We build gluing lines for sandwich panel makers. Each line needs a compact automatic material spreader that lays strings of polyurethane adhesive on a panel. We expect to build twelve a year, to order.

1. Panels measure up to 2,400 x 1,000 mm. Their top faces lie 760 to 830 mm above the floor, and the outlets run 15 mm above them.
2. Strings lie no more than 16 mm apart. Spreading speed is 15 m/min along the panel and 40 m/min across it. A full panel takes no more than 60 s.
3. The dispensing head weighs 5 kg filled. Strings repeat within 1 mm.
4. The adhesive has one component and cures with moisture. It flows at 1.6 kg/min and 4 Pa s, from our pump, which stalls at 234 bar.
5. Fresh adhesive needs a water mist over the panel's full width.
6. Outlets must not set during pauses. We need a place to purge, and set adhesive must be removable.
7. Operators load from one long side, which must stay clear of fixed structure.
8. The bay measures 4,300 x 2,050 mm, panel included. The concrete floor may be 8 mm out of level.
9. Mass is at most 420 kg without pump, cabinet and fence, so that the customer's forklift can set it down.
10. Adhesive drips and panel dust must not reach guides or drives from above.
11. Pump, cabinet and fence exist. Supplies are 230 V for drives, 900 W in all, 6 bar air and water. Everything connects at one end.
12. When the machine is stopped or air fails, the head must not drop and the adhesive must shut off.
13. Leave a mounting at the rear for an outside hose, which some customers add later.
14. Build cost should be about EUR 30,000 without pump, cabinet and fence.

# The design

**What the panel asks of the axes**

A row of 22 nozzles at 14 mm lays a strip 308 mm wide, so a 1,000 mm panel takes four passes. At 250 mm/s each pass takes 9.6 s, or 38.4 s for all four. Three side steps, the way from the parking place and back, and the lift moves add about 9 s. That leaves room for ramps within 60 s, and an even number of passes ends at home.

The long axis must also reach a place to park and a place to purge. From the oil bath to the far end of the panel is about 2,940 mm, and I take 3,200. Across, the nozzle row goes from the bath to the panel's outer edge, and I take 1,000. Down, I take 100 mm, which puts the nozzle tips between 860 and 760 above the floor.

**One track, behind the panel**

A bridge over the panel would be stiffer, but it needs a second track on the loading side, which must stay clear. So a column travels on one track and holds an arm over the panel. The price is a tilting moment. The carriage, lift and filled head are about 17 kg at 1.2 m, or 200 N m. The arm with all that it carries, about 30 kg at 0.64 m, adds 190. Two rails 491 mm apart turn 390 N m into 790 N each, which is light work for size 20 ball guides, whose blocks are rated above 10 kN.

Rails on top of the track would be easy to align, but the cover would then need a slot exactly where adhesive drips. I put them on the backs of the two beams. The galvanised cover, in two lengths with a 1 mm seam, runs above them to 213 mm, the column's face stands at 227, and a brush strip closes the gap.

The beams are aluminium T-slot profiles, 40 x 80 below and 40 x 120 above. Welded steel tubes would need rail seats milled over 3.8 m, and they weigh more. Profiles are sawn and drilled, and tapped strips in their slots hold the rails. Six welded legs at 750 mm carry them. Each leg's two pads are faced and tapped in one set-up, before the foot is welded on and gets in the cutter's way. Jack screws lift each foot up to 10 mm for the uneven floor. The gap is shimmed or grouted, then anchored.

**Driving 125 kg along and 17 kg across**

For the long axis, 0.25 m/s in 0.1 s on about 125 kg needs 310 N plus friction. I compare a belt with a rack. If steel cords give 2 mm/m at 2,240 N, 310 N shared by two 3.2 m runs stretches them 0.4 mm, nearly half the 1 mm allowed. A rack is equally stiff everywhere, so I take module 2 with a 40-tooth pinion.

A 400 W servo at 3,000 rpm through 40:1 gives 314 mm/s. The gearbox's 40 N m on a 40 mm radius gives 1,000 N. At the 1,600 N peak the tooth load is 1,600 / cos 20° = 1,700 N, against 3,200 N for the gearbox bearings. The gearbox sits on a plate that a screw moves up and down to set the mesh.

Across, the run is short and the load light, so a belt is good enough and costs less. A 30-tooth AT5 pulley moves 150 mm a turn, and 10:1 gives 750 mm/s. The gearbox is held to 12 N m, or 500 N. Reaching 667 mm/s in 0.1 s takes 113 N. Each belt run is drawn to 1,000 N, which loads the pulley shaft with 2,000 N, again within 3,200.

The lift could be a spindle with a third servo. An air cylinder of 32 mm bore gives 804 mm² x 0.6 MPa = 480 N down and 415 N up, for about 100 N of weight, and it costs far less. An analogue sensor reads its height. A 5/3 valve with piloted check valves locks both chambers, so the head stops anywhere and stays there when the air supply fails, though not yet when a tube tears.

**Column and arm**

The column is a 4 mm folded steel box, open at the back, with a 12 mm plate welded inside where the arm bolts on. Both drives come out through the back. A 12 mm trolley plate joins the column to the four blocks, and peelable shims set the arm level.

The arm has two profiles. The 40 x 120 stands on edge over a 20 mm gusset and carries the carriage on two size 15 rails. The 40 x 80 carries the mist units and the wiring duct. A plate ties their tips.

**Adhesive that must not set**

The spreader bar is stainless with one 14.5 mm gallery. At 1.6 kg/min each 1.5 mm nozzle loses about 2.5 bar and the gallery only 0.03, so all strings get nearly the same flow. Plugs at both ends open the gallery for reaming. The hose, 9.5 mm bore as far as the carriage, loses about 5 bar a metre, or 35 bar over some 7 m. The thinner arch to the valve adds to that.

A needle valve sits directly above the bar. At 234 bar the adhesive lifts its 4 mm needle with 294 N. The spring holds it shut with 360 N, and 6 bar under the 38 mm piston gives 673 N to open it. Without air it shuts.

In pauses the bar sinks into an oil bath at the home end. Beside the bath stands a purge bin with a throw-away liner. Both lie within the track's length, which keeps the bay short.

**Hoses and cables**

All supplies enter at the home end through one connector and three unions. They run in a trough inside the track, then through an energy chain into the column. The hose must not bend below 130 mm, and the chain's 266 mm rise gives a 133 mm radius. A second chain serves the carriage. The arch of hose above the head is free, so that the lift can move.

**Making, assembly, service**

At twelve a year nothing pays for tooling. Sheet and plate are laser-cut and folded, profiles are sawn, and milling is kept mostly for faces that locate something.

Legs go first, then panels, beams and the upper rail as datum. A dial gauge on its blocks sets the lower rail and the racks. Trolley, track covers, column, drives, arm, carriage and head follow, then hoses and the back cover. For service the back cover comes off with eight screws, and the X drive leaves with its pinion.

**Check against the brief**

- Panel size: met for adhesive. The nozzle row reaches 1,130 mm out from the track's apron, and 2,660 mm of length is served by both bar and mist.
- Panel height: met. 775 to 845 is needed at the tips, and 760 to 860 is available.
- String spacing: met, 14 mm against 16.
- Adhesive: the valve and the long hose are for 250 bar, against 234, and the thinner arch, the inlet union and the carriage's hose elbow must be bought to the same rating. The flow of 1.6 kg/min is to be tested.
- Speeds: met, at 250 and 667 mm/s. The motors could give 314 and 750. Panel time: about 47 s before ramps, to be tested.
- Head of 5 kg: met on drive and lift force. Repeat within 1 mm: to be tested at full reach, together with the arm's sag.
- Mist over full width: missed as set. Four nozzles at 232 mm serve 928 mm. Their plates slide in the beam's slots, and 250 mm spacing would cover 1,000, but at the highest panel that needs a spray angle of about 76°. They must go to 250 mm, with nozzles of 80° or more. To be tested.
- Pauses, purging, cleaning: provided by bath, bin and plugs. How long the oil protects the nozzles is to be tested.
- Loading side clear: met. Fixed structure ends about 310 mm out from the apron, at the bin, and the panel's outer edge lies some 1,130 mm out.
- Bay: met, about 3,920 x 1,830 mm with all travel, against 4,300 x 2,050. Floor: met, 10 mm of lift against 8.
- Mass: estimated at 370 kg against 420, to be weighed. Points for the forklift to take it by aren't in the model yet and must be drawn.
- Drips and dust: missed by a little on the track, where the cover has its 1 mm seam and the brush strip will wear, so the manual must say when to change it. Missed on the arm and the lift, whose rails and belt lie open from above; only the blocks have wipers. A strip must close the seam and sheet roofs the arm and lift, with their room under boom and hoses to be worked out.
- Power: about 810 W of the 900 in continuous use, to be measured, since the losses are a guess. 1,000 N x 0.25 m/s and 500 N x 0.667 m/s make 583 W, or some 780 W with losses of a quarter, plus about 30 W of coils and the long axis's brake. Short peaks of both drives together could exceed 900 W, so their limits must drop to these 1,000 and 500 N, still above the ramps' 310 N plus friction and 113 N. All supplies enter at the home end.
- Stop and air failure: the valve shuts and the lift locks. Creep through the check valves is to be tested. They sit on the mast and must move to the cylinder's ports, or a torn tube drops the head. The cross axis has no brake. At a stop its drive halts it before torque is cut, but if power fails it may coast. Its 17 kg at 667 mm/s then bring 3.8 J to buffers that take 20 J.
- Outside hose: met, by a sheet chute on the back cover.
- Cost: not costed, so the EUR 30,000 stays open until quotes for bought parts and made pieces are added up, before release. Stock profiles, laser-cut sheet, the belt across and the air lift serve it.

The end stops are a weak spot. The track's rubber buffers take 5 J, and the column brings 3.9 J at 250 mm/s but 6.2 J at the motor's full 314. Even at 250 the motor's rotor, 0.35 kg of 15 mm radius at 250 rad/s, adds 1.2 J, and the 5.1 J together are already more than they take. Stronger buffers must be chosen, the drive must be held to 250, and the limit switch must cut it before the buffer.

The model that follows has none of the changes that the list above asks for. Next:

1. Draw the check valves at the cylinder's ports, and put 250 bar in the parts list for the hose arch, the inlet union and the carriage's hose elbow. They protect people and hold up release.
2. Draw those for drips, mist and lifting, choose the track's buffers and cost the machine, which hold it up too.
3. Lower the drive limits and measure the power at commissioning, after release.

design.py (build123d, millimetres) builds the pieces and their assembly, and ends with product, the parts list, where each made piece names the folder of its shop programs. Part 1 of 5:

FILE: design.py
"""Cantilever adhesive spreader: a column travels behind a covered track, a carriage crosses its arm, an air lift lowers the spreader bar."""

import math
from collections import defaultdict
from contextlib import contextmanager
from typing import NamedTuple

from build123d import *


X, Y, Z = Vector(1, 0, 0), Vector(0, 1, 0), Vector(0, 0, 1)  # along the arm, along the track, up
UPRIGHT = (Align.CENTER, Align.CENTER, Align.MIN)
HANGING = (Align.CENTER, Align.CENTER, Align.MAX)

# ---------------------------------------------------------------- standards
PITCH = {3: 0.5, 4: 0.7, 5: 0.8, 6: 1, 8: 1.25, 10: 1.5, 12: 1.75}
CORE = {3: 2.5, 4: 3.3, 5: 4.2, 6: 5, 8: 6.8, 10: 8.5, 12: 10.2}
CLEARANCE = {3: 3.4, 4: 4.5, 5: 5.5, 6: 6.6, 8: 9, 10: 11, 12: 14}
COUNTERBORE = {3: 6.5, 4: 8, 5: 10, 6: 11, 8: 15}
HEADS = {  # diameter, height, key
    "Cap": {3: (5.5, 3, 2.5), 4: (7, 4, 3), 5: (8.5, 5, 4), 6: (10, 6, 5), 8: (13, 8, 6)},
    "Button": {4: (7.6, 2.2, 2.5), 5: (9.5, 2.75, 3), 6: (10.5, 3.3, 4), 8: (14, 4.4, 5)},
    "Countersunk": {d: (2.24 * d, 0.62 * d, key) for d, key in ((4, 2.5), (5, 3), (6, 4), (8, 5))},
}
SCREW_STANDARD = {"Cap": "ISO4762", "Button": "ISO7380", "Countersunk": "ISO10642"}
CELL, SLOT, LIP, SLOT_DEPTH = 40, 8.2, 4.5, 11.5  # T-slot profile, 40 series, slot 8
STRIP_W, STRIP_T = 15, 6  # tapped strip behind the slot's lips; the slot's flanks centre it within 0.25
WASHER_T = 1.6  # M8
SHEET = 2  # covers and troughs; inner bend radius = thickness
THIN = 1.5  # stainless vessels


class Guide(NamedTuple):
    """A profile rail and its square ball block (ISO 12090-1)."""

    rail_w: float
    rail_h: float
    seat: float  # rail under a screw's head
    screw: int
    block_w: float
    block_l: float
    height: float
    gap: float
    across: float
    along: float


GUIDE_20 = Guide(20, 17.5, 9, 5, 44, 77.5, 30, 4.6, 32, 36)
GUIDE_15 = Guide(15, 15, 9.7, 4, 34, 61.4, 28, 4.3, 26, 26)
RAIL_PITCH = 60
FRAME, MOTOR_PILOT, MOTOR_CIRCLE, SHAFT = 60, 50, 70, 14  # 60 mm servo flange
# 60 mm planetary gearbox with two taper roller bearings in its pilot, for 3200 N radial and 191 N m of tilt
GEAR_FLANGE, GEAR_FLANGE_T, GEAR_CIRCLE, GEAR_PILOT, GEAR_PILOT_L = 70, 7, 75, 60, 19
GEAR_COLLAR, GEAR_SHAFT, GEAR_SHAFT_D, KEY = 20, 48, 16, 5  # shoulder and shaft end from the flange; key to DIN 6885
GEAR_PLATE_T, WHEEL_L = 15, 30  # what a gearbox is bolted to; from its shoulder to the washer that holds the wheel
MOTOR_EAR, PLAY = 7, 0.02  # pilots and shafts are h7 in H7 bores
AIR_SQUARE, AIR_HOLES, AIR_PILOT, AIR_BORE, AIR_BODY, AIR_NOSE = 47, 32.5, 30, 32, 94, 26  # ISO 15552, bore 32

# ---------------------------------------------------------------- track
LEG_PITCH = 750
LEG_COUNT = 6
LEG_YS = [-LEG_PITCH * k for k in range(LEG_COUNT)]
TUBE, TUBE_WALL, TUBE_R = 80, 5, 8
FOOT_T, FOOT_FRONT = 15, -90
FOOT_BACK = 300
ANCHOR_XS, ANCHOR_Y, JACK_SPREAD = (-70, 280), -8, 20
# The jacks stand on steel pads and lift a foot up to 10. The gap is shimmed or grouted before the anchors are driven home.
FLOOR_PAD_L, FLOOR_PAD_W, FLOOR_PAD_T, JACK_L = 40, 60, 4, 20
FOOT_TOP = FLOOR_PAD_T + FOOT_T
TOE_T, TOE_Y, TOE_H = 8, 26, 95
COVER_Z, COVER_BACK, APRON = 600, 213, 120
CAP_T, CAP_W, STUD_X, STUD_Y = 8, 124, 70, 51
POST_TOP = COVER_Z - SHEET - CAP_T
BEAM_FRONT = 145
BEAM_BACK = BEAM_FRONT + CELL
PAD_T, PAD_STOCK, PAD_HOLE_Y = 14, 15, 18  # both faced in one set-up, before the foot is welded on
STUB_L = BEAM_FRONT - PAD_T - TUBE
STUB_ZS = (FOOT_TOP, POST_TOP - TUBE)
OVERHANG = 65
HOME_Y, FAR_Y = OVERHANG, LEG_YS[-1] - OVERHANG
TRACK_L = HOME_Y - FAR_Y
SEAM_Y = LEG_YS[2]  # covers and panels meet on the third leg
PANEL_Z, PANEL_H, PANEL_GAP = 115, 189, 1
PANEL_ZS = (PANEL_Z, PANEL_Z + PANEL_H + PANEL_GAP)
PANEL_ROWS, PANEL_HOLE_Y = (35, 155), 18
LOWER_BEAM_Z, UPPER_BEAM_Z = FOOT_TOP + CELL, POST_TOP - 1.5 * CELL  # centres
BEAM_BOLT_ZS = (LOWER_BEAM_Z - CELL / 2, UPPER_BEAM_Z)
TRACK_RAIL_ZS = (LOWER_BEAM_Z + CELL / 2, UPPER_BEAM_Z + CELL)
TRACK_RAIL_L, TRACK_RAIL_HOLES = 3820, 64
TRACK_MID = (HOME_Y + FAR_Y) / 2
TROUGH_X, TROUGH_W, TROUGH_H, TROUGH_L, TROUGH_Y, TROUGH_SCREW_PITCH = 93, 91, 40, 1900, 50, 600
TROUGH_Z = FOOT_TOP + TUBE
SOCKET_X, SOCKET_Z, SOCKET_WINDOW, SOCKET_HOLES = 115, 210, (35, 86), (32, 103)  # size 16 connector housing
UNION_X, UNION_ZS = 162, (160, 200, 240)

# ---------------------------------------------------------------- column and X drive
STROKE = 3200
COLUMN_Y, COLUMN_W, COLUMN_D, COLUMN_TOP = -425, 390, 236, 1125
COLUMN_BOTTOM, WALL, COLUMN_LIP = 106, 4, 26
TROLLEY_T, TROLLEY_Z, TROLLEY_H, TRACK_BLOCK_SPREAD = 12, 50, 546, 140
BLOCK_SEAT, BLOCK_SEAT_W = 2, 46  # milled bands for the blocks; the upper band's shoulder rests on its pair
SHIM, SHIM_T = 50, 2  # at each column bolt, peeled until the arm is level and square to the track
TROLLEY_X = BEAM_BACK + GUIDE_20.height - BLOCK_SEAT
TROLLEY_BACK = TROLLEY_X + TROLLEY_T
COLUMN_X = TROLLEY_BACK + SHIM_T
COLUMN_BACK = COLUMN_X + COLUMN_D
SEAT_T, SEAT_Y, SEAT_W, SEAT_Z, SEAT_H = 12, -550, 300, 770, 342
SEAT_BACK = COLUMN_X + WALL + SEAT_T
MODULE, PINION_TEETH, PINION_FACE, HUB_D = 2, 40, 20, 30
TOOTH = math.pi * MODULE
RACK, RACK_HOLE, RACK_HOLE_TEETH, RACK_SEAT = 24, 8, 20, 17
RACK_TEETH, RACK_COUNT, SHORT_RACK_TEETH = 160, 3, 80  # stock lengths of 1005 and 503, butted
RACK_Z = UPPER_BEAM_Z - CELL
PINION_Z = RACK_Z + RACK_HOLE - (RACK - MODULE) - MODULE * PINION_TEETH / 2
RACK_Y = COLUMN_Y + 57 * TOOTH  # home end: a gap stands over the pinion
X_RATIO, X_GEAR_L, X_MOTOR_L = 40, 92, 126
# The drive plate slides 1.5 up or down in a pocket of the trolley to set the mesh, and comes out through the column with its pinion
DRIVE_W, DRIVE_BELOW, DRIVE_ABOVE, DRIVE_R, DRIVE_POCKET, DRIVE_PIN_RISE, DRIVE_ROOM, PINION_WAY = 124, 52, 78, 8, 1, 58, 3, 92
RACK_END_Y = RACK_Y - (RACK_COUNT * RACK_TEETH + SHORT_RACK_TEETH) * TOOTH
BUFFER_D, BUFFER_L, BUFFER_SCREW, BUFFER_STUD = 30, 30, 8, 18  # rubber, takes 5 J from full speed
SWITCH_TRIP, OVERTRAVEL = 3, 10  # past the end of a range: first the switch, then the buffer
STOP_T, STOP_W, STOP_FOOT, STOP_FOOT_T, STOP_REACH, STOP_BOLT_XS = 20, 25, 117, 15, 54, (-82, -105)
SWITCH_L, SWITCH_W, SWITCH_H, SWITCH_HOLES = 50, 16, 14, 24
SWITCH_SPOT, SWITCH_GAP = 17, 2  # the sensing face lies so far ahead of the middle; it is sure to 3.2
SWITCH_FOOT_L, SWITCH_FOOT_W, SWITCH_FOOT_T, SWITCH_FOOT_HOLES = 90, 20, 6, 74
CAM_L, CAM_T = 60, TROLLEY_X - BEAM_BACK - SWITCH_FOOT_T - SWITCH_H - SWITCH_GAP
CHUTE_Y, CHUTE_W, CHUTE_H, CHUTE_L, CHUTE_Z, CHUTE_SLOPE = -560, 60, 90, 185, 736, 17
CHUTE_PLATE_W, CHUTE_PLATE_H, CHUTE_PLATE_Z = 116, 200, 632
BACK_FLANGE = 15
VENT_L, VENT_W, VENT_PITCH, VENT_ROWS, VENT_ZS = 100, 6, 14, 5, (200, 1030)  # air for both motors
MANIFOLD_SCREWS = ((-583, 1106), (-598, 1090))  # y, z of the two heads on the column's face

# ---------------------------------------------------------------- arm and Y drive
CROSS = (-890, 110)
ARM_L, TIP_T = 1333, 10
TIP_X = COLUMN_X - ARM_L
MAIN_Y, MAIN_Z = -370, 1055  # centre of the 40 x 120 beam
NEAR_Y, NEAR_Z = -514, 1019  # centre of the 40 x 80 beam
MAIN_TOP, MAIN_BOTTOM, MAIN_FACE = MAIN_Z + 1.5 * CELL, MAIN_Z - 1.5 * CELL, MAIN_Y + CELL / 2
NEAR_TOP, NEAR_BOTTOM, NEAR_FACE = NEAR_Z + CELL, NEAR_Z - CELL, NEAR_Y - CELL / 2
NOTCH_Z, NEAR_EAR, FAR_EAR = 1044, 33, 35
DUCT_W, DUCT_H, DUCT_WALL, DUCT_PITCH, DUCT_SLOT, DUCT_LID, DUCT_BARB = 30, 38, 1.5, 10, 4.5, 7, 0.5
DUCT_L, DUCT_LANE = ARM_L - 4, 5.2
GUSSET_T, GUSSET_L, GUSSET_H, GUSSET_HEEL, GUSSET_NOSE = 20, 237, 205, 51, 18
FLOOR_L, FLOOR_W, FLOOR_LIP = 1090, 140, 35
ARM_RAIL_L, ARM_RAIL_HOLES, ARM_RAIL_X = 1240, 21, -400
ARM_RAIL_ZS = (MAIN_Z - CELL, MAIN_Z + CELL)
ARM_SWITCH_XS = (-968, 115)
CARRIAGE_X, CARRIAGE_L, CARRIAGE_T, ARM_BLOCK_SPREAD = -10, 200, 12, 65
CARRIAGE_Y = MAIN_FACE + GUIDE_15.height
CARRIAGE_TOP = MAIN_TOP + 2
FLAG_LEFT = ARM_SWITCH_XS[0] + SWITCH_SPOT - CROSS[0] + SWITCH_TRIP
FLAG_RIGHT = ARM_SWITCH_XS[1] - SWITCH_SPOT - CROSS[1] - SWITCH_TRIP
PULLEY_TEETH, BELT_PITCH, PULLEY_D, PULLEY_FLANGE, PULLEY_W = 30, 5, 46.5, 52, 38  # AT5
# Twelve teeth on the pulley bear 1200 N, twenty at each end in the grip 2200 N, the cords 2240 N.
BELT_W, BELT_T, BELT_Z, BELT_GAP = 32, 1.5, 1050, 3.5  # the gap: from the inner run to the carriage plate
BELT_Y = CARRIAGE_Y - BELT_GAP + PULLEY_D / 2
GRIP_T, GRIP_L, GRIP_W, CLAMP_T, CLAMP_SQUEEZE = 6, CARRIAGE_L, 50, 6, 0.2  # on the outer run
GRIP_FACE = BELT_Y + PULLEY_D / 2
PULLEY_X, IDLER_X = 290, -1050
Y_RATIO, Y_GEAR_L, Y_MOTOR_L = 10, 79, 86
MOTOR_PLATE_L, MOTOR_PLATE_W, MOTOR_PLATE_H, MOTOR_CHANNEL = 90, 98, 49, 64  # its walls reach past the belt's line
MOTOR_PLATE_Z = BELT_Z - PULLEY_W / 2 - GEAR_COLLAR
ANGLE, ANGLE_T, ANGLE_H, TENSION_ZS = 80, 10, 87, (1018, 1066)
# The fork slides on the angle's leg, from 5 slacker to 4 tighter than it stands, and is clamped there
FORK_BACK, FORK_NOSE, FORK_WEB, FORK_W, FORK_H, FORK_TOP, FORK_GAP = 42, 20, 13, 49, 88, 33, 42
FORK_SLOT_W, FORK_SLOT_L, FORK_WASHER_T = 10, 16, 3
PIN_D, BEARING_D, BEARING_W, BEARING_RING, BEARING_SPAN = 12, 28, 8, 17, 16  # two 6001, so far apart
# Hydraulic buffers of 20 J: the head brings 5 J at full speed, and the drive 12 J more over the stroke
DAMPER_D, DAMPER_PITCH, DAMPER_L, DAMPER_STROKE, DAMPER_CAP, ARM_OVERTRAVEL = 14, 1.5, 64, 12, 4, 8
TIP_STOP_T, TIP_STOP_W, TIP_STOP_FOOT, TIP_STOP_FOOT_T, TIP_STOP_REACH = 14, 25, 78, 10, 46
TIP_STOP_X, TIP_STOP_Z = TIP_X + ANGLE, ARM_RAIL_ZS[1] - 8
ARM_BUFFER_Y, ARM_BUFFER_Z = CARRIAGE_Y + CARRIAGE_T / 2, TIP_STOP_Z + TIP_STOP_W / 2
MIST_XS = [-990 + 232 * k for k in range(4)]
MIST_PLATE_W, MIST_PLATE_H, MIST_PLATE_T, MIST_SCREW_X = 54, 58, 6, 19
SWIVEL_RISE, ROD_D, ROD_L, ROD_THREAD, ROD_SEAT, MIST_REACH, MIST_TILT = 24, 10, 40, 8, 14, 18, 25
EYE_X, EYE_REACH = -425, 24

# ---------------------------------------------------------------- head
LIFT = 100  # it stops anywhere on the way, at the height that the panel asks
SPACER_D, SPACER_L = 16, 42
HEAD_T, HEAD_LEFT, HEAD_Z, HEAD_STEP = 10, -135, 887, 1000
HEAD_Y = CARRIAGE_Y + CARRIAGE_T + SPACER_L
HEAD_FACE = HEAD_Y + HEAD_T
LIFT_X, LIFT_RAIL_HOLES, LIFT_BLOCK_ZS = -95, 4, (1022, 1085)
SLIDE_Y = HEAD_FACE + GUIDE_15.height
SLIDE_T, SLIDE_W, SLIDE_Z = 12, 66, 905
LUG_W, LUG_L, LUG_LAP, LUG_GROOVE = 50, 62, 12, 2  # the bar's lug lies in a groove of the slide plate, which sets the bar square
YOKE_W, YOKE_T, YOKE_TAIL, YOKE_TOP = 28, 12, 12, 990
CYLINDER_X, CYLINDER_Y, CYLINDER_Z = -19, -228, 1021
SHELF_W, SHELF_D, SHELF_T = 62, 58, 12
VALVE_W, VALVE_D, VALVE_Z, VALVE_H, VALVE_INLET, NEEDLE_LIFT = 45, 45, 1020, 46, 38, 4
BAR_Y = SLIDE_Y + SLIDE_T + VALVE_D / 2
BAR_W, BAR_H, BAR_L, BAR_Z, GALLERY_D, GALLERY_RISE = 25, 30, 340, 872, 14.5, 16.5
NOZZLES, NOZZLE_PITCH, NOZZLE_L, NOZZLE_HEX, NOZZLE_BORE, NOZZLE_SCREW = 22, 14, 12, 10, 1.5, 8
BAR_LUG_T = BAR_Y - BAR_W / 2 - (SLIDE_Y + SLIDE_T - LUG_GROOVE)
NOZZLE_SEAL, PLUG_SEAL = 1, 1.5  # DIN 7603 rings
NOZZLE_SPOT_D, NOZZLE_SPOT, PLUG_SPOT_D, PLUG_SPOT = 11.6, 0.5, 20.1, 0.8  # spot faces that centre the rings
NOZZLE_Z = BAR_Z + NOZZLE_SPOT - NOZZLE_SEAL
PIPE_D, PIPE_WALL, PIPE_TOP, PIPE_SOCKET = 15, 3, 1012, 3
TOP_T = 8
MAST, MAST_X, MAST_Y = 30, 85, -200
BOOM_Z, BOOM_Y = 1268, -480
CHAIN_SHELF_T, ELBOW_X = 3, 118

# ---------------------------------------------------------------- purge bin and oil bath
BIN_X, BIN_Y, BIN_L, BIN_W, BIN_H = -70, -277, 470, 160, 125
TRAY_H, TRAY_EAR = 32, 36
BATH_X, BATH_Y, BATH_Z, BATH_L, BATH_W, BATH_H, BATH_END_T = -73, -71, 740, 381, 60, 40, 3
PARK_TRAVEL, PARK_CROSS = BATH_Y - BAR_Y, BATH_X - LIFT_X  # home, where the bar sinks into the oil at full lift
TRAVEL = (PARK_TRAVEL - STROKE, PARK_TRAVEL)
BATH_POST_Z, BATH_POST_L = 500, 300
BATH_POST_X, BATH_POST_Y = -SHEET - CELL / 2, CELL / 2
BATH_ARM_Y, BATH_ARM_Z = BATH_POST_Y - CELL, 758
BATH_BOLT_ZS = (520, 570)


class Chain(NamedTuple):
    """An energy chain. It leaves its fixed pin along `out`, turns upward and comes back to the moving pin."""

    name: str
    pitch: float
    width: float
    height: float
    recess: float  # of the crossbars
    links: int
    camber: float  # degrees a link in the upper run
    reach: float  # moving pin, from the fixed pin along `out`
    rise: float
    start: Vector
    out: Vector

    def headings(self, lift_off, bend):
        return [min(max((k - lift_off) * bend, 0), 180 - self.camber * (self.links - k)) for k in range(self.links + 1)]

    def pins(self, headings):
        run = [(0, 0)]
        for a in map(math.radians, headings[:-1]):
            run.append((run[-1][0] + self.pitch * math.cos(a), run[-1][1] + self.pitch * math.sin(a)))
        return run

    def pose(self, moved=0):
        """Each link's heading when the moving end has gone so far along `out`."""
        goal = (self.reach + moved, self.rise)
        miss = lambda s, b: [p - g for p, g in zip(self.pins(self.headings(s, b))[-1], goal)]
        s, b, h = (self.links * self.pitch - math.pi * self.rise / 2 + goal[0]) / 2 / self.pitch, math.degrees(2 * self.pitch / self.rise), 1e-5
        for _ in range(30):
            (u, v), (us, vs), (ub, vb) = miss(s, b), miss(s + h, b), miss(s, b + h)
            det = (us - u) * (vb - v) - (ub - u) * (vs - v)
            s, b = s - h * (u * (vb - v) - v * (ub - u)) / det, b - h * (v * (us - u) - u * (vs - v)) / det
        return self.headings(s, b)

    def turns(self, moved=0):
        headings = self.pose(moved)
        return [b - a for a, b in zip([0, *headings], headings)]

    def planes(self):
        """Fixed end, links, moving end: x along the chain, z to the outside of the loop."""
        headings = self.pose()
        spots = [(-self.pitch, 0, 0), *((u, v, math.radians(a)) for (u, v), a in zip(self.pins(headings), headings))]
        return [Plane(self.start + self.out * u + Z * v, self.out * math.cos(a) + Z * math.sin(a), self.out * math.sin(a) - Z * math.cos(a)) for u, v, a in spots]


ARM_CHAIN_H, TRACK_CHAIN_H, CROSSBAR = 35, 54, 4
ARM_CHAIN_START = Vector(-410, -440, MAIN_BOTTOM + ARM_CHAIN_H / 2)
ARM_CHAIN = Chain("Arm chain", 46, 73, ARM_CHAIN_H, 0, 23, 0.45, -465, BOOM_Z + MAST + CHAIN_SHELF_T - MAIN_BOTTOM, ARM_CHAIN_START, -X)
TRACK_CHAIN_START = Vector(139, -1870, TROUGH_Z + SHEET + TRACK_CHAIN_H / 2)
TRACK_CHAIN = Chain("Track chain", 91, 80, TRACK_CHAIN_H, 3.5, 24, 0, TRACK_CHAIN_START.Y - COLUMN_Y + 40, 266, TRACK_CHAIN_START, -Y)
ARM_CHAIN_PLANES, TRACK_CHAIN_PLANES = ARM_CHAIN.planes(), TRACK_CHAIN.planes()
CHAIN_BRACKET_T, CHAIN_BRACKET_W, CHAIN_BRACKET_DROP = 5, 104, 60
UPPER_RUN_Z = TRACK_CHAIN_START.Z + TRACK_CHAIN.rise
CHAIN_BRACKET_Y, CHAIN_BRACKET_Z = COLUMN_Y + 33, UPPER_RUN_Z - TRACK_CHAIN_H / 2
# Across each chain. Dividers part the hose from the tubes and the tubes from the cables; a shelf parts the track chain's layers
HOSE_LANE, TUBE_LANE, CABLE_LANES, TRACK_LAYER, TRACK_DIVIDERS = -23.5, -8, (4.5, 15.5, 26.5), 8, (-14.5, -2)
ARM_LANES, ARM_DIVIDERS, DIVIDER_T = (0, 15, 23), (9.5,), 2
HOSE_D, HOSE_R = 14, 130  # PTFE in braid, bore 9.5, 250 bar, and its least bend: 1.6 kg/min at 4 Pa s loses 35 bar in it
TURN_X, TURN_Y = 182, COLUMN_Y + 98  # cables and tubes turn about this line into the column


# ---------------------------------------------------------------- holes
class Holes(NamedTuple):
    """Like holes, entered at `points` along `along`.
    kind: cut (by laser), drill, ream, spot (flat-bottomed; size is the diameter); tap, blind (tapped), sink, cbore (size is the screw's)."""

    kind: str
    size: float
    points: list
    along: Vector
    depth: float
    step: float = 0  # depth of a counterbore
    pitch: float = 0  # of a fine thread


def grid(xs, ys, zs):
    each = lambda v: v if isinstance(v, (list, tuple)) else [v]
    return [Vector(x, y, z) for x in each(xs) for y in each(ys) for z in each(zs)]


def about(middle, *halves):
    """Both sides of the middle, for each half spacing in turn."""
    spots = [middle]
    for half in halves:
        spots = [s + way * half for s in spots for way in (-1, 1)]
    return spots


def row(middle, pitch, count):
    return [middle + pitch * (k - (count - 1) / 2) for k in range(count)]


def shift(points, by):
    return [p + by for p in points]


def aim(point, way):
    """A place whose z points along `way`."""
    return Plane(origin=point, z_dir=way).location


def on(plane, *tables):
    """Holes given in the product's coordinates, as the piece that lies on `plane` has them."""
    local = plane.to_local_coords
    return [h._replace(points=[local(p) for p in h.points], along=local(plane.origin + h.along)) for h in tables]


def blind_depth(size, thread):
    return round(thread + 4 * PITCH[size])


def bore(tables):
    """Cuts the holes in the part that is being built."""
    for h in tables:
        with Locations(*[aim(p, -h.along) for p in h.points]):
            Cylinder((CLEARANCE[h.size] if h.kind in ("sink", "cbore") else h.size) / 2, h.depth, align=HANGING, mode=Mode.SUBTRACT)
            if h.kind == "sink":
                head = HEADS["Countersunk"][h.size][0] / 2
                Cone(0, head, head, align=HANGING, mode=Mode.SUBTRACT)
            if h.kind == "cbore":
                Cylinder(COUNTERBORE[h.size] / 2, h.step, align=HANGING, mode=Mode.SUBTRACT)
            if h.kind == "blind":
                Cylinder(CORE[h.size] / 2, blind_depth(h.size, h.depth), align=HANGING, mode=Mode.SUBTRACT)


def threads(tables):
    return [{"male": False, "d": h.size, "pitch": h.pitch or PITCH[h.size], "from": p, "to": p + h.along * h.depth} for h in tables if h.kind in ("tap", "blind") for p in h.points]


def stud(size, start, end, pitch=0):
    return {"male": True, "d": size, "pitch": pitch or PITCH[size], "from": start, "to": end}


def slot_bolts(points, along, through, size=8, scale=1):
    """Cross holes in a profile; the head passes the lips and bears on the slot's floor."""
    return [Holes("drill", HEADS["Cap"][size][0] + 0.5, points, along, (LIP + 0.5) * scale), Holes("drill", CLEARANCE[size], points, along, through)]


def cores(points, along):
    """A profile's cores, tapped M8."""
    return Holes("tap", 8, points, along, 30)


def flange_holes(circle):
    return grid(about(0, circle / 2 * math.sin(math.pi / 4)), about(0, circle / 2 * math.sin(math.pi / 4)), 0)


def chain_end_holes(chain):
    """In the floor of an end link: across the arm chain, along the track chain."""
    return grid(30, about(0, 15), 0) if chain is ARM_CHAIN else grid((38, 54), 0, 0)


def chain_screws(chain, plane, outer):
    """Where the end link's screws meet what it lies on."""
    points = [Vector(p.X if not outer else chain.pitch - p.X, p.Y, chain.height / 2 * (1 if outer else -1)) for p in chain_end_holes(chain)]
    return [plane.from_local_coords(p) for p in points]


# ---------------------------------------------------------------- screw patterns, in the product's coordinates
ANCHORS = grid(ANCHOR_XS, ANCHOR_Y, FOOT_TOP)
JACKS = grid(ANCHOR_XS, about(ANCHOR_Y, JACK_SPREAD), FOOT_TOP)
STUDS = [p for y in LEG_YS for p in grid(STUD_X, about(y, STUD_Y), COVER_Z)]
BEAM_BOLTS = [[p for y in LEG_YS for p in grid(BEAM_BACK, about(y, PAD_HOLE_Y), z)] for z in BEAM_BOLT_ZS]
PANEL_SCREWS = [[p for y in LEG_YS for p in grid(TUBE + SHEET, about(y, PANEL_HOLE_Y), [z + r for r in PANEL_ROWS])] for z in PANEL_ZS]
END_SCREW_ZS = (TRACK_RAIL_ZS[0], RACK_Z, TRACK_RAIL_ZS[1])
END_SCREWS = [grid(BEAM_FRONT + CELL / 2, y, END_SCREW_ZS) for y in (HOME_Y, FAR_Y)]
SOCKET_SCREWS = grid(about(SOCKET_X, SOCKET_HOLES[0] / 2), HOME_Y + SHEET, about(SOCKET_Z, SOCKET_HOLES[1] / 2))
UNIONS = grid(UNION_X, HOME_Y + SHEET, UNION_ZS)
TROUGH_YS = (TROUGH_Y - TROUGH_L / 2, TROUGH_Y - 1.5 * TROUGH_L - 1)
TROUGH_SCREWS = [grid(BEAM_FRONT + CELL / 2, row(y, TROUGH_SCREW_PITCH, 3), TROUGH_Z + SHEET) for y in TROUGH_YS]
TRACK_CHAIN_FIXED, TRACK_CHAIN_MOVING = chain_screws(TRACK_CHAIN, TRACK_CHAIN_PLANES[0], True), chain_screws(TRACK_CHAIN, TRACK_CHAIN_PLANES[-1], False)
CHAIN_BRACKET_SCREWS = grid(TROLLEY_X, about(CHAIN_BRACKET_Y, 35), CHAIN_BRACKET_Z - 42)
TRACK_BLOCK_SCREWS = [p for z in TRACK_RAIL_ZS for p in grid(TROLLEY_BACK, about(COLUMN_Y, TRACK_BLOCK_SPREAD, GUIDE_20.along / 2), about(z, GUIDE_20.across / 2))]
COLUMN_BOLTS = grid(COLUMN_X, about(COLUMN_Y, 160), (150, 330, 520))
TROLLEY_EYE_POINTS = grid(TROLLEY_BACK, about(COLUMN_Y, 110), (240, 470))  # to clamp and lift it by
DOWELS = grid(COLUMN_X, about(COLUMN_Y, 100), 520)  # the first in a hole of the column, the second in a slot
DRIVE_X = TROLLEY_BACK - DRIVE_POCKET
DRIVE_SCREWS = grid(DRIVE_X, about(COLUMN_Y, 50), about(PINION_Z, 38))
DRIVE_PIN = Vector(DRIVE_X, COLUMN_Y, PINION_Z + DRIVE_PIN_RISE)  # the mesh screw stands on this dowel and draws the plate up
MESH_SCREW, MESH_SCREW_L = Vector(DRIVE_X + GEAR_PLATE_T / 2, COLUMN_Y, PINION_Z + DRIVE_ABOVE), 25
# End stops, far and home: x points out along the track, y away from the beam
STOP_ATS = [Plane((BEAM_BACK, COLUMN_Y + end + way * (COLUMN_W / 2 + OVERTRAVEL + BUFFER_L + STOP_T), UPPER_BEAM_Z + way * STOP_W / 2), Y * way, -Z * way) for way, end in zip((-1, 1), TRAVEL)]
STOP_SCREWS = grid(STOP_BOLT_XS, 0, STOP_W / 2)
STOP_BOLTS = [at.from_local_coords(p) - X * CELL for at in STOP_ATS for p in STOP_SCREWS]
CLIP_SCREWS, CLIP_DROP = grid(TUBE + SHEET, [y - PANEL_HOLE_Y for y in LEG_YS[1:-1]], PANEL_ZS[1] + PANEL_ROWS[1]), 12
CAM_SCREWS = grid(TROLLEY_X, about(COLUMN_Y, 20), UPPER_BEAM_Z)
X_GEAR = Plane((DRIVE_X + GEAR_PLATE_T, COLUMN_Y, PINION_Z), Z, -X)  # gearbox face, shaft along its z
Y_GEAR = Plane((PULLEY_X, BELT_Y, MOTOR_PLATE_Z), -Y, Z)  # the screw of its clamping hub faces the column's back
MAIN_CORES = grid(COLUMN_X, MAIN_Y, row(MAIN_Z, CELL, 3))
NEAR_CORES = grid(COLUMN_X, NEAR_Y, row(NEAR_Z, CELL, 2))
TIP_SCREWS = shift(MAIN_CORES[:2] + NEAR_CORES, -X * ARM_L)
GUSSET_BACK = grid(COLUMN_X, MAIN_Y, (820, 940))
GUSSET_TOP = grid((40, 180), MAIN_Y, MAIN_BOTTOM)
MOTOR_PLATE_SCREWS = grid(SEAT_BACK, about(BELT_Y, (MOTOR_PLATE_W + MOTOR_CHANNEL) / 4), BELT_Z - 5)
# The caps of the arm's buffers, at the tip and at the root
ARM_BUFFERS = [Vector(CARRIAGE_X + end + way * (CARRIAGE_L / 2 + ARM_OVERTRAVEL), ARM_BUFFER_Y, ARM_BUFFER_Z) for way, end in zip((-1, 1), CROSS)]
TIP_BUFFER, ROOT_BUFFER = (Vector(x, ARM_BUFFER_Y, ARM_BUFFER_Z) for x in (TIP_STOP_X - TIP_STOP_T, SEAT_BACK))  # where their lock nuts bear
TIP_STOP_SCREWS = grid((TIP_X + 14, TIP_X + 40), MAIN_FACE, ARM_RAIL_ZS[1])
MANIFOLD_POINTS = [Vector(COLUMN_X, y, z) for y, z in MANIFOLD_SCREWS]
IO_AT, AIR_AT, MIST_AIR_AT = Plane((SEAT_BACK, -510, 870), Z, X), Plane((SEAT_BACK, -430, 870), Z, X), Plane((SEAT_BACK, -435, 955), Y, X)
IO_HOLES, REGULATOR_HOLES = grid(about(0, 70), 0, 0), grid(about(0, 35), 0, 0)
IO_SCREWS, AIR_SCREWS = [IO_AT.from_local_coords(p) for p in IO_HOLES], [at.from_local_coords(p) for at in (AIR_AT, MIST_AIR_AT) for p in REGULATOR_HOLES]
BACK_SCREWS = grid(COLUMN_BACK, about(COLUMN_Y, 175), row((COLUMN_TOP + COLUMN_BOTTOM) / 2, 310, 4))
# y, z, width, height of the ways through the column's face: belt, arm chain floor, duct
ARM_WINDOWS = ((BELT_Y, BELT_Z, 62, 40), (ARM_CHAIN_START.Y, 1019, 78, 42), (NEAR_FACE + DUCT_W / 2, 1078, 24, 26))
TRACK_WINDOW = (COLUMN_Y + 150, UPPER_RUN_Z, 50, 40)  # from the track chain into the column
DRIVE_WINDOW = (COLUMN_Y, PINION_Z + 18, DRIVE_W + 12, 152)  # round the drive plate and its mesh screw
HOSE_BULKHEAD = Vector(TROLLEY_X, TURN_Y + 5, UPPER_RUN_Z)  # a rigid elbow takes the adhesive through the trolley
FLOOR_SCREWS = grid(row(TIP_X + FLOOR_L / 2, 255, 5), MAIN_Y, MAIN_BOTTOM)
DUCT_SCREWS = grid(row(TIP_X + ARM_L / 2, 400, 4), NEAR_Y, NEAR_TOP)
ARM_CHAIN_FIXED, ARM_CHAIN_MOVING = chain_screws(ARM_CHAIN, ARM_CHAIN_PLANES[0], True), chain_screws(ARM_CHAIN, ARM_CHAIN_PLANES[-1], False)
ANGLE_SCREWS = grid((TIP_X + 21, TIP_X + 66), MAIN_FACE, (MAIN_Z - CELL, MAIN_Z))
TENSION_SCREWS = grid(TIP_X, BELT_Y, TENSION_ZS)
FORK_SCREW = Vector(IDLER_X - 20, MAIN_FACE + ANGLE_T, MAIN_BOTTOM + 10)
CARRIAGE_FACE = CARRIAGE_Y + CARRIAGE_T
ARM_BLOCK_SCREWS = [p for z in ARM_RAIL_ZS for p in grid(about(CARRIAGE_X, ARM_BLOCK_SPREAD, GUIDE_15.along / 2), CARRIAGE_FACE, about(z, GUIDE_15.across / 2))]
ANCHOR_T = GRIP_FACE - GRIP_T - CARRIAGE_FACE
BELT_ANCHOR_SCREWS = grid(row(CARRIAGE_X, 75, 3), CARRIAGE_FACE, BELT_Z)
CLAMP_XS, CLAMP_SCREWS = about(0, GRIP_L / 4), grid(about(0, GRIP_L / 8), about(0, 20.5), 0)
GRIP_HOLES = [p + X * x for x in CLAMP_XS for p in CLAMP_SCREWS]
GRIP_SCREWS = [Vector(CARRIAGE_X + p.X, GRIP_FACE - GRIP_T, BELT_Z + p.Y) for p in GRIP_HOLES]
SPACERS = grid(about(CARRIAGE_X, ARM_BLOCK_SPREAD), CARRIAGE_FACE, ARM_RAIL_ZS)
TOP_SCREWS = [grid((FLAG_LEFT + 10, FLAG_RIGHT - 10, 15), CARRIAGE_Y + CARRIAGE_T / 2, CARRIAGE_TOP), grid((42, 78), HEAD_Y + HEAD_T / 2, CARRIAGE_TOP)]
LIFT_RAIL_Z = (HEAD_Z + CARRIAGE_TOP) / 2
LIFT_RAIL_SCREWS = grid(LIFT_X, HEAD_FACE, row(LIFT_RAIL_Z, RAIL_PITCH, LIFT_RAIL_HOLES))
SHELF_SCREWS = grid(about(CYLINDER_X, 25), HEAD_FACE, CYLINDER_Z - SHELF_T / 2)
CYLINDER_HOLES = grid(about(0, AIR_HOLES / 2), about(0, AIR_HOLES / 2), 0)
CYLINDER_SCREWS = shift(CYLINDER_HOLES, Vector(CYLINDER_X, CYLINDER_Y, CYLINDER_Z))
SLIDE_FACE = SLIDE_Y + SLIDE_T
LIFT_BLOCK_SCREWS = [p for z in LIFT_BLOCK_ZS for p in grid(about(LIFT_X, GUIDE_15.across / 2), SLIDE_FACE, about(z, GUIDE_15.along / 2))]
VALVE_SCREWS = grid(about(LIFT_X, 14), SLIDE_FACE, sum(LIFT_BLOCK_ZS) / 2)
YOKE_SCREWS = grid(about(LIFT_X, 25), SLIDE_Y, YOKE_TOP - YOKE_T / 2)
LUG_SCREWS = grid(about(LIFT_X, 16), SLIDE_FACE - LUG_GROOVE, (SLIDE_Z + 13, SLIDE_Z + 37))
NOZZLE_POINTS = grid(row(LIFT_X, NOZZLE_PITCH, NOZZLES), BAR_Y, BAR_Z)
MAST_FOOT = grid(MAST_X, about(MAST_Y, 8), CARRIAGE_TOP + TOP_T)
MAST_HEAD = grid(MAST_X, about(MAST_Y, 8), BOOM_Z)
SOLENOID = Vector(MAST_X, MAST_Y - MAST / 2, 1222)
SOLENOID_SCREWS = [SOLENOID + Z * z for z in about(0, 20)]
ELBOW = Vector(ELBOW_X, ARM_CHAIN_START.Y, BOOM_Z + MAST + CHAIN_SHELF_T)
TRAY_SCREWS = grid(BIN_X + BIN_L / 2 + TRAY_EAR / 2, about(BIN_Y, 62), COVER_Z)
# Protective bonding of frame and column, and strain relief at both ends of each chain
FRAME_EARTH, COLUMN_EARTH = Plane((TUBE / 2, TUBE / 2, 150), -Z, Y), Plane((SEAT_BACK, -290, 800), -Z, X)
GRIP_AHEAD = 45
TRACK_GRIP_AT, ARM_GRIP_AT = (Plane(c.start - c.out * (c.pitch + GRIP_AHEAD) - Z * c.height / 2, -c.out, Z) for c in (TRACK_CHAIN, ARM_CHAIN))
TRACK_END_AT, ARM_END_AT = (Plane(c.start + c.out * (c.reach - c.pitch - ahead) + Z * (c.rise - c.height / 2), -c.out, Z) for c, ahead in ((TRACK_CHAIN, 10), (ARM_CHAIN, 14)))
CLAMP_FOOT, END_CLAMP_FOOT = grid(16, (4, 24), 0), grid(about(0, 6), 37, 0)
TRACK_GRIP_SCREWS, ARM_GRIP_SCREWS, TRACK_END_SCREWS = ([at.from_local_coords(p) for p in CLAMP_FOOT] for at in (TRACK_GRIP_AT, ARM_GRIP_AT, TRACK_END_AT))
ARM_END_SCREWS = [ARM_END_AT.from_local_coords(p) for p in END_CLAMP_FOOT]
SWITCH_WAYS = ((-409, 1004), (-412, 1030))  # y, z of the arm switches' cables in the column's face
BATH_BOLTS = grid(-SHEET, BATH_POST_Y, BATH_BOLT_ZS)


# ---------------------------------------------------------------- sketches that several pieces share
def outline(points, radius=0):
    with BuildSketch() as shape:
        with BuildLine():
            Polyline(*points, close=True)
        make_face()
        if radius:
            fillet(shape.vertices(), radius)
    return shape.sketch


def folded(points, thickness):
    """Section of a folded sheet along its centre line; the inner radius is one thickness."""
    with BuildSketch() as section:
        with BuildLine():
            FilletPolyline(*points, radius=1.5 * thickness)
        trace(line_width=thickness)
    return section.sketch


def channel(width, height, thickness):
    side = (width - thickness) / 2
    return folded([(-side, height), (-side, thickness / 2), (side, thickness / 2), (side, height)], thickness)


def profile_section(cells, cell=CELL):
    """T-slot profile of so many cells in a row along y."""
    half = CELL / 2
    flank = [(SLOT / 2, half + 1), (SLOT / 2, half - LIP), (10, half - LIP), (10, 11.75), (6.75, half - SLOT_DEPTH)]
    slot = outline(flank + [(-x, y) for x, y in flank[::-1]])
    quarter = [(6, 11.5), (10, 14.5), (16.5, 14.5)]
    void = [(x, y - half) for x, y in quarter] + [(x, half - y) for x, y in quarter[::-1]]
    void = outline(void + [(-x, y) for x, y in void[::-1]], 0.5)
    ys = row(0, CELL, cells)
    with BuildSketch() as section:
        RectangleRounded(CELL, CELL * cells, 3)
        with Locations(*[Location((0, y), a) for y in ys for a in (90, -90)], Location((0, ys[-1]), 0), Location((0, ys[0]), 180)):
            add(slot, mode=Mode.SUBTRACT)
        with Locations(*[(0, y) for y in ys]):
            Circle(CORE[8] / 2, mode=Mode.SUBTRACT)
        for y in ys[1:]:
            with Locations((0, y - half)):
                add(void, mode=Mode.SUBTRACT)
        if cell != CELL:
            scale(by=cell / CELL)
    return section.sketch


def profile(cells, length, holes, cell=CELL):
    with BuildPart() as piece:
        extrude(profile_section(cells, cell), length)
        bore(holes)
    return piece.part


def plate(shape, thickness, holes=()):
    with BuildPart() as piece:
        extrude(shape, thickness, dir=Z)
        bore(holes)
    return piece.part


def slab(length, width, radius=2, middle=(0, 0), windows=()):
    """A rectangle with rounded corners; windows: x, y, width, height."""
    with BuildSketch() as shape:
        with Locations(middle):
            RectangleRounded(length, width, radius)
        for x, y, w, h in windows:
            with Locations((x, y)):
                RectangleRounded(w, h, 5, mode=Mode.SUBTRACT)
    return shape.sketch


def square_tube(size, wall, radius, length, holes=()):
    with BuildPart() as tube:
        with BuildSketch():
            RectangleRounded(size, size, radius)
            RectangleRounded(size - 2 * wall, size - 2 * wall, radius - wall, mode=Mode.SUBTRACT)
        extrude(amount=length)
        bore(holes)
    return tube.part


def turned(points, holes=()):
    """A solid of revolution about z through (radius, z)."""
    with BuildPart() as piece:
        revolve(Plane.XZ * outline(points), Axis.Z)
        bore(holes)
    return piece.part


def hexagon(across, z, height, mode=Mode.ADD):
    with BuildSketch(Plane.XY.offset(z), mode=Mode.PRIVATE) as flats:
        RegularPolygon(across / 2, 6, major_radius=False)
    extrude(flats.sketch, height, mode=mode)


def barrel(diameter, start, way, length, mode=Mode.ADD):
    with Locations(aim(start, way)):
        Cylinder(diameter / 2, length, align=UPRIGHT, mode=mode)


# ---------------------------------------------------------------- legs: MAG welded, tapped afterwards
FOOT_AT, POST_AT = Plane((0, 0, FLOOR_PAD_T)), Plane((TUBE / 2, 0, FOOT_TOP))
FOOT_HOLES = on(FOOT_AT, Holes("cut", CLEARANCE[12], ANCHORS, -Z, FOOT_T), Holes("tap", 10, JACKS, -Z, FOOT_T))
POST_L = POST_TOP - FOOT_TOP
POST_HOLES = on(POST_AT, Holes("tap", 5, [p - X * SHEET for tier in PANEL_SCREWS for p in tier if p.Y > -TUBE], -X, TUBE_WALL))
HOME_POST_HOLES = POST_HOLES + on(POST_AT, Holes("tap", 5, shift(BATH_BOLTS, X * SHEET), X, TUBE_WALL), Holes("tap", 5, [FRAME_EARTH.origin], -Y, TUBE_WALL))
PAD_HOLES = [Holes("tap", 8, grid(about(0, PAD_HOLE_Y), (CELL - TUBE) / 2, PAD_T), -Z, PAD_T)]
CAP_HOLES = [Holes("cut", 7, grid(STUD_X, about(0, STUD_Y), CAP_T), -Z, CAP_T)]


def make_floor_pad():
    return plate(slab(FLOOR_PAD_L, FLOOR_PAD_W, 5), FLOOR_PAD_T, [Holes("cut", CLEARANCE[12], [Vector()], Z, FLOOR_PAD_T)])


def make_foot():
    return plate(slab(FOOT_BACK - FOOT_FRONT, TUBE, 5, ((FOOT_BACK + FOOT_FRONT) / 2, 0)), FOOT_T, FOOT_HOLES)


def make_post():
    return square_tube(TUBE, TUBE_WALL, TUBE_R, POST_L, POST_HOLES)


def make_home_post():
    return square_tube(TUBE, TUBE_WALL, TUBE_R, POST_L, HOME_POST_HOLES)


def make_toe_gusset():
    toe, land = FOOT_FRONT + 4, 8
    return plate(outline([(0, 0), (0, TOE_H), (-land, TOE_H), (toe, land / 2), (toe, 0)]), TOE_T)


def make_stub():
    return square_tube(TUBE, TUBE_WALL, TUBE_R, STUB_L)


def make_pad():
    return plate(slab(TUBE, TUBE, TUBE_R), PAD_T, PAD_HOLES)


def make_cap_plate():
    front, back = 3, BEAM_FRONT - 2
    return plate(slab(back - front, CAP_W, 5, ((front + back) / 2, 0)), CAP_T, CAP_HOLES)


# ---------------------------------------------------------------- track beams and covers
LOWER_BEAM_AT, UPPER_BEAM_AT = (Plane((BEAM_FRONT + CELL / 2, HOME_Y, z), X, -Y) for z in (LOWER_BEAM_Z, UPPER_BEAM_Z))
LOWER_BEAM_HOLES = on(LOWER_BEAM_AT, *slot_bolts(BEAM_BOLTS[0], -X, CELL), cores(END_SCREWS[0][:1], -Y), cores(END_SCREWS[1][:1], Y))
UPPER_BEAM_HOLES = on(UPPER_BEAM_AT, *slot_bolts(BEAM_BOLTS[1], -X, CELL), *slot_bolts(STOP_BOLTS, X, CELL), cores(END_SCREWS[0][1:], -Y), cores(END_SCREWS[1][1:], Y))
TRACK_STRIP_HOLES = [Holes("tap", 5, grid(row(0, RAIL_PITCH, TRACK_RAIL_HOLES), 0, 0), -Z, STRIP_T)]
ARM_STRIP_HOLES = [Holes("tap", 4, grid(row(0, RAIL_PITCH, ARM_RAIL_HOLES), 0, 0), -Z, STRIP_T)]


def make_lower_beam():
    return profile(2, TRACK_L, LOWER_BEAM_HOLES)


def make_upper_beam():
    return profile(3, TRACK_L, UPPER_BEAM_HOLES)


def nut_strip(length, holes):
    with BuildPart() as strip:
        Box(length, STRIP_W, STRIP_T, align=HANGING)
        bore(holes)
    return strip.part


def make_track_nut_strip():
    return nut_strip(TRACK_RAIL_L, TRACK_STRIP_HOLES)


def make_arm_nut_strip():
    return nut_strip(ARM_RAIL_L, ARM_STRIP_HOLES)


COVER_AT = Plane((0, SEAM_Y, COVER_Z))
CLINCH_HOLE = 6.4
HOME_COVER_HOLES = on(
    COVER_AT,
    Holes("cut", 5, [p for p in STUDS if p.Y > SEAM_Y], -Z, SHEET),
    Holes("cut", CLINCH_HOLE, TRAY_SCREWS, -Z, SHEET),
    Holes("cut", 8, BATH_BOLTS, X, SHEET),
)
FAR_COVER_HOLES = on(COVER_AT, Holes("cut", 5, [p for p in STUDS if p.Y < SEAM_Y], -Z, SHEET))


def top_cover(way, length, holes):
    with BuildPart() as cover:
        section = folded([(-SHEET / 2, -APRON), (-SHEET / 2, -SHEET / 2), (COVER_BACK, -SHEET / 2)], SHEET)
        extrude(Plane.XZ.offset(-way * PANEL_GAP / 2) * section, length - PANEL_GAP / 2, dir=Y * way)
        bore(holes)
    return cover.part


def make_home_cover():
    return top_cover(1, HOME_Y + SHEET - SEAM_Y, HOME_COVER_HOLES)


def make_far_cover():
    return top_cover(-1, SEAM_Y - FAR_Y + SHEET, FAR_COVER_HOLES)


PANEL_AT = Plane((TUBE, SEAM_Y, PANEL_Z), Y, X)
HOME_PANEL_HOLES = on(PANEL_AT, Holes("cut", 7, [p for p in PANEL_SCREWS[0] if p.Y > SEAM_Y], -X, SHEET))
FAR_PANEL_HOLES = on(PANEL_AT, Holes("cut", 7, [p for p in PANEL_SCREWS[0] if p.Y < SEAM_Y], -X, SHEET))


def side_panel(way, end_y, holes):
    length = abs(end_y - SEAM_Y) - 1 - PANEL_GAP / 2
    return plate(slab(length, PANEL_H, 1, (way * (length + PANEL_GAP) / 2, PANEL_H / 2)), SHEET, holes)


def make_home_panel():
    return side_panel(1, HOME_Y, HOME_PANEL_HOLES)


def make_far_panel():
    return side_panel(-1, FAR_Y, FAR_PANEL_HOLES)


HOME_END_AT, FAR_END_AT = Plane((0, HOME_Y, 0)), Plane((0, FAR_Y, 0))
HOME_END_HOLES = on(
    HOME_END_AT,
    Holes("cut", CLEARANCE[8], END_SCREWS[0], Y, SHEET),
    Holes("cut", CLEARANCE[4], SOCKET_SCREWS, -Y, SHEET),
    Holes("cut", 16.5, UNIONS, -Y, SHEET),
)
FAR_END_HOLES = on(FAR_END_AT, Holes("cut", CLEARANCE[8], END_SCREWS[1], -Y, SHEET))


def end_cover(way, holes, socket):
    """Closes the track's end; its lip returns behind the apron."""
    lip, bottom, top = 22, PANEL_Z - 10, COVER_Z - 2 * SHEET - 1
    with BuildPart() as cover:
        section = folded([(SHEET / 2, -way * lip), (SHEET / 2, way * SHEET / 2), (BEAM_BACK, way * SHEET / 2)], SHEET)
        extrude(Plane.XY.offset(bottom) * section, top - bottom, dir=Z)
        with Locations((BEAM_FRONT + CELL / 2, way * SHEET / 2, bottom)):
            Box(CELL, SHEET, bottom - LOWER_BEAM_Z, align=HANGING)
        if socket:
            with Locations((SOCKET_X, SHEET / 2, SOCKET_Z)):
                Box(SOCKET_WINDOW[0], SHEET, SOCKET_WINDOW[1], mode=Mode.SUBTRACT)
        bore(holes)
    return cover.part


def make_home_end_cover():
    return end_cover(1, HOME_END_HOLES, True)


def make_far_end_cover():
    return end_cover(-1, FAR_END_HOLES, False)


TROUGH_ATS = [Plane((TROUGH_X + TROUGH_W / 2, y, TROUGH_Z)) for y in TROUGH_YS]
TROUGH_HOLES = on(TROUGH_ATS[0], Holes("cut", CLEARANCE[5], TROUGH_SCREWS[0] + TRACK_CHAIN_FIXED + TRACK_GRIP_SCREWS, -Z, SHEET))


def make_trough():
    with BuildPart() as trough:
        extrude(Plane.XZ * channel(TROUGH_W, TROUGH_H, SHEET), TROUGH_L / 2, both=True)
        bore(TROUGH_HOLES)
    return trough.part


STOP_BUFFER = Vector(-STOP_T, TROLLEY_X + TROLLEY_T / 2 - BEAM_BACK, STOP_W / 2)
STOP_HOLES = [Holes("tap", 8, STOP_SCREWS, Y, STOP_FOOT_T), Holes("tap", BUFFER_SCREW, [STOP_BUFFER], X, STOP_T)]


def make_end_stop():
    """Bolted through the beam, so that it can't slide along the slot."""
    corners = [(0, 0), (0, STOP_REACH), (-STOP_T, STOP_REACH), (-STOP_T, STOP_FOOT_T), (-STOP_FOOT, STOP_FOOT_T), (-STOP_FOOT, 0)]
    return plate(outline(corners, 4), STOP_W, STOP_HOLES)


SWITCH_FOOT_SCREWS = grid(about(0, SWITCH_FOOT_HOLES / 2), 0, SWITCH_FOOT_T)
SWITCH_SCREWS = grid(about(0, SWITCH_HOLES / 2), 0, SWITCH_FOOT_T)
SWITCH_FOOT_TABLE = [Holes("cut", CLEARANCE[5], SWITCH_FOOT_SCREWS, -Z, SWITCH_FOOT_T), Holes("tap", 3, SWITCH_SCREWS, -Z, SWITCH_FOOT_T)]


def make_switch_foot():
    return plate(slab(SWITCH_FOOT_L, SWITCH_FOOT_W, 3), SWITCH_FOOT_T, SWITCH_FOOT_TABLE)

# ---------------------------------------------------------------- trolley
TROLLEY_AT = Plane((TROLLEY_X, COLUMN_Y, TROLLEY_Z), Y, X)
DOWEL_D, DOWEL_L, BLOCK_CBORE_20, BLOCK_CBORE_15 = 8, 24, 4, 4.5
TROLLEY_DOWELS = shift(DOWELS, -X * SHIM_T) + [DRIVE_PIN + X * DRIVE_POCKET]
TROLLEY_HOLES = on(
    TROLLEY_AT,
    Holes("cbore", 5, TRACK_BLOCK_SCREWS, -X, TROLLEY_T, BLOCK_CBORE_20),
    Holes("tap", 8, shift(COLUMN_BOLTS, -X * SHIM_T) + shift(DRIVE_SCREWS, X * DRIVE_POCKET), -X, TROLLEY_T),
    Holes("tap", 6, shift(CHAIN_BRACKET_SCREWS, X * TROLLEY_T), -X, TROLLEY_T),
    Holes("tap", 4, shift(CAM_SCREWS, X * TROLLEY_T), -X, TROLLEY_T),
    Holes("ream", DOWEL_D - 0.03, TROLLEY_DOWELS, -X, TROLLEY_T),
    Holes("cut", PINION_WAY, [Vector(TROLLEY_X, COLUMN_Y, PINION_Z)], X, TROLLEY_T),
    Holes("cut", 16.5, [HOSE_BULKHEAD], X, TROLLEY_T),
    Holes("cut", 8.5, TROLLEY_EYE_POINTS, -X, TROLLEY_T),
)
# From and to, up the trolley
BLOCK_BANDS = [(0, TRACK_RAIL_ZS[0] - TROLLEY_Z + GUIDE_20.block_w / 2 + 2), tuple(TRACK_RAIL_ZS[1] - TROLLEY_Z + GUIDE_20.block_w / 2 - w for w in (BLOCK_SEAT_W, 0))]
POCKET_W, POCKET_ENDS = DRIVE_W + 0.1, (PINION_Z - TROLLEY_Z - DRIVE_BELOW - DRIVE_ROOM, PINION_Z - TROLLEY_Z + DRIVE_ABOVE + DRIVE_ROOM)


def trolley_blank():
    y, z, w, h = TRACK_WINDOW
    return plate(slab(COLUMN_W, TROLLEY_H, 8, (0, TROLLEY_H / 2), [(y - COLUMN_Y, z - TROLLEY_Z, w, h)]), TROLLEY_T, TROLLEY_HOLES)


def make_trolley():
    with BuildPart() as trolley:
        add(trolley_blank())
        for low, high in BLOCK_BANDS:
            with Locations((0, (low + high) / 2, 0)):
                Box(COLUMN_W, high - low, BLOCK_SEAT, align=UPRIGHT, mode=Mode.SUBTRACT)
        pocket = slab(POCKET_W, POCKET_ENDS[1] - POCKET_ENDS[0], DRIVE_R, (0, sum(POCKET_ENDS) / 2))
        extrude(Plane.XY.offset(TROLLEY_T) * pocket, -DRIVE_POCKET, mode=Mode.SUBTRACT)
    return trolley.part


def gear_seat(z):
    """Pilot bore and bolt holes for a gearbox, entered at this height."""
    return [Holes("ream", GEAR_PILOT, [Z * z], -Z, GEAR_PLATE_T), Holes("drill", CLEARANCE[5], shift(flange_holes(GEAR_CIRCLE), Z * z), -Z, GEAR_PLATE_T)]


DRIVE_PIN_HOLE = DOWEL_D + 4
DRIVE_HOLES = gear_seat(GEAR_PLATE_T) + on(
    X_GEAR,
    Holes("drill", 8 + DRIVE_ROOM, DRIVE_SCREWS, X, GEAR_PLATE_T),
    Holes("drill", DRIVE_PIN_HOLE, [DRIVE_PIN], X, GEAR_PLATE_T),
    Holes("tap", 6, [MESH_SCREW], -Z, DRIVE_ABOVE - DRIVE_PIN_RISE - DRIVE_PIN_HOLE / 2 + 1),
)


def make_drive_plate():
    return plate(slab(DRIVE_BELOW + DRIVE_ABOVE, DRIVE_W, DRIVE_R, ((DRIVE_ABOVE - DRIVE_BELOW) / 2, 0)), GEAR_PLATE_T, DRIVE_HOLES)


CAM_AT = Plane((TROLLEY_X, COLUMN_Y, UPPER_BEAM_Z), Y, -X)
CAM_HOLES = on(CAM_AT, Holes("sink", 4, shift(CAM_SCREWS, -X * CAM_T), X, CAM_T))


def make_limit_cam():
    return plate(slab(CAM_L, SWITCH_FOOT_W, 3), CAM_T, CAM_HOLES)


CHAIN_BRACKET_AT = Plane((TROLLEY_X, CHAIN_BRACKET_Y, CHAIN_BRACKET_Z))
CHAIN_BRACKET_HOLES = on(
    CHAIN_BRACKET_AT,
    Holes("cut", CLEARANCE[5], TRACK_CHAIN_MOVING + TRACK_END_SCREWS, -Z, CHAIN_BRACKET_T),
    Holes("cut", CLEARANCE[6], CHAIN_BRACKET_SCREWS, -X, CHAIN_BRACKET_T),
)


def make_chain_bracket():
    mid, reach = -CHAIN_BRACKET_T / 2, TRACK_CHAIN_START.X - TRACK_CHAIN.width / 2 - TROLLEY_X
    with BuildPart() as bracket:
        extrude(Plane.XZ * folded([(reach, mid), (mid, mid), (mid, -CHAIN_BRACKET_DROP)], CHAIN_BRACKET_T), CHAIN_BRACKET_W / 2, both=True)
        bore(CHAIN_BRACKET_HOLES)
    return bracket.part


BACKLASH, KEYWAY = 0.12, GEAR_SHAFT_D / 2 + 2.3
PINION_HUB = WHEEL_L - PINION_FACE


def involute_gear(teeth):
    pitch_r = MODULE * teeth / 2
    base, tip, root = pitch_r * math.cos(math.radians(20)), pitch_r + MODULE, pitch_r - 1.25 * MODULE
    roll = lambda r: math.tan(math.acos(min(base / r, 1))) - math.acos(min(base / r, 1))
    half = lambda r: (TOOTH / 2 - BACKLASH) / 2 / pitch_r + roll(pitch_r) - roll(r)
    polar = lambda r, a: (r * math.cos(a), r * math.sin(a))
    radii, step = [root + (tip - root) * k / 5 for k in range(6)], 2 * math.pi / teeth
    with BuildSketch() as gear:
        with BuildLine():
            for a in (k * step for k in range(teeth)):
                Spline(*[polar(r, a - half(r)) for r in radii])
                ThreePointArc(polar(tip, a - half(tip)), polar(tip, a), polar(tip, a + half(tip)))
                Spline(*[polar(r, a + half(r)) for r in radii[::-1]])
                ThreePointArc(polar(root, a + half(root)), polar(root, a + step / 2), polar(root, a + step - half(root)))
        make_face()
    return gear.sketch


def keyed_bore(length):
    barrel(GEAR_SHAFT_D, (0, 0, 0), Z, length, Mode.SUBTRACT)
    Box(KEYWAY, KEY, length, align=(Align.MIN, Align.CENTER, Align.MIN), mode=Mode.SUBTRACT)
    Cone(GEAR_SHAFT_D / 2 + 0.5, GEAR_SHAFT_D / 2, 0.5, align=UPRIGHT, mode=Mode.SUBTRACT)


def make_pinion():
    with BuildPart() as pinion:
        Cylinder(HUB_D / 2, PINION_HUB, align=UPRIGHT)
        extrude(Plane.XY.offset(PINION_HUB) * involute_gear(PINION_TEETH), PINION_FACE, dir=Z)
        keyed_bore(WHEEL_L)
    return pinion.part


# ---------------------------------------------------------------- column: MAG welded, seams ground flush
SHELL_AT = Plane((COLUMN_X, COLUMN_Y, COLUMN_BOTTOM + WALL))
SHELL_H = COLUMN_TOP - COLUMN_BOTTOM - 2 * WALL
ARM_BOLTS = MAIN_CORES + NEAR_CORES + GUSSET_BACK
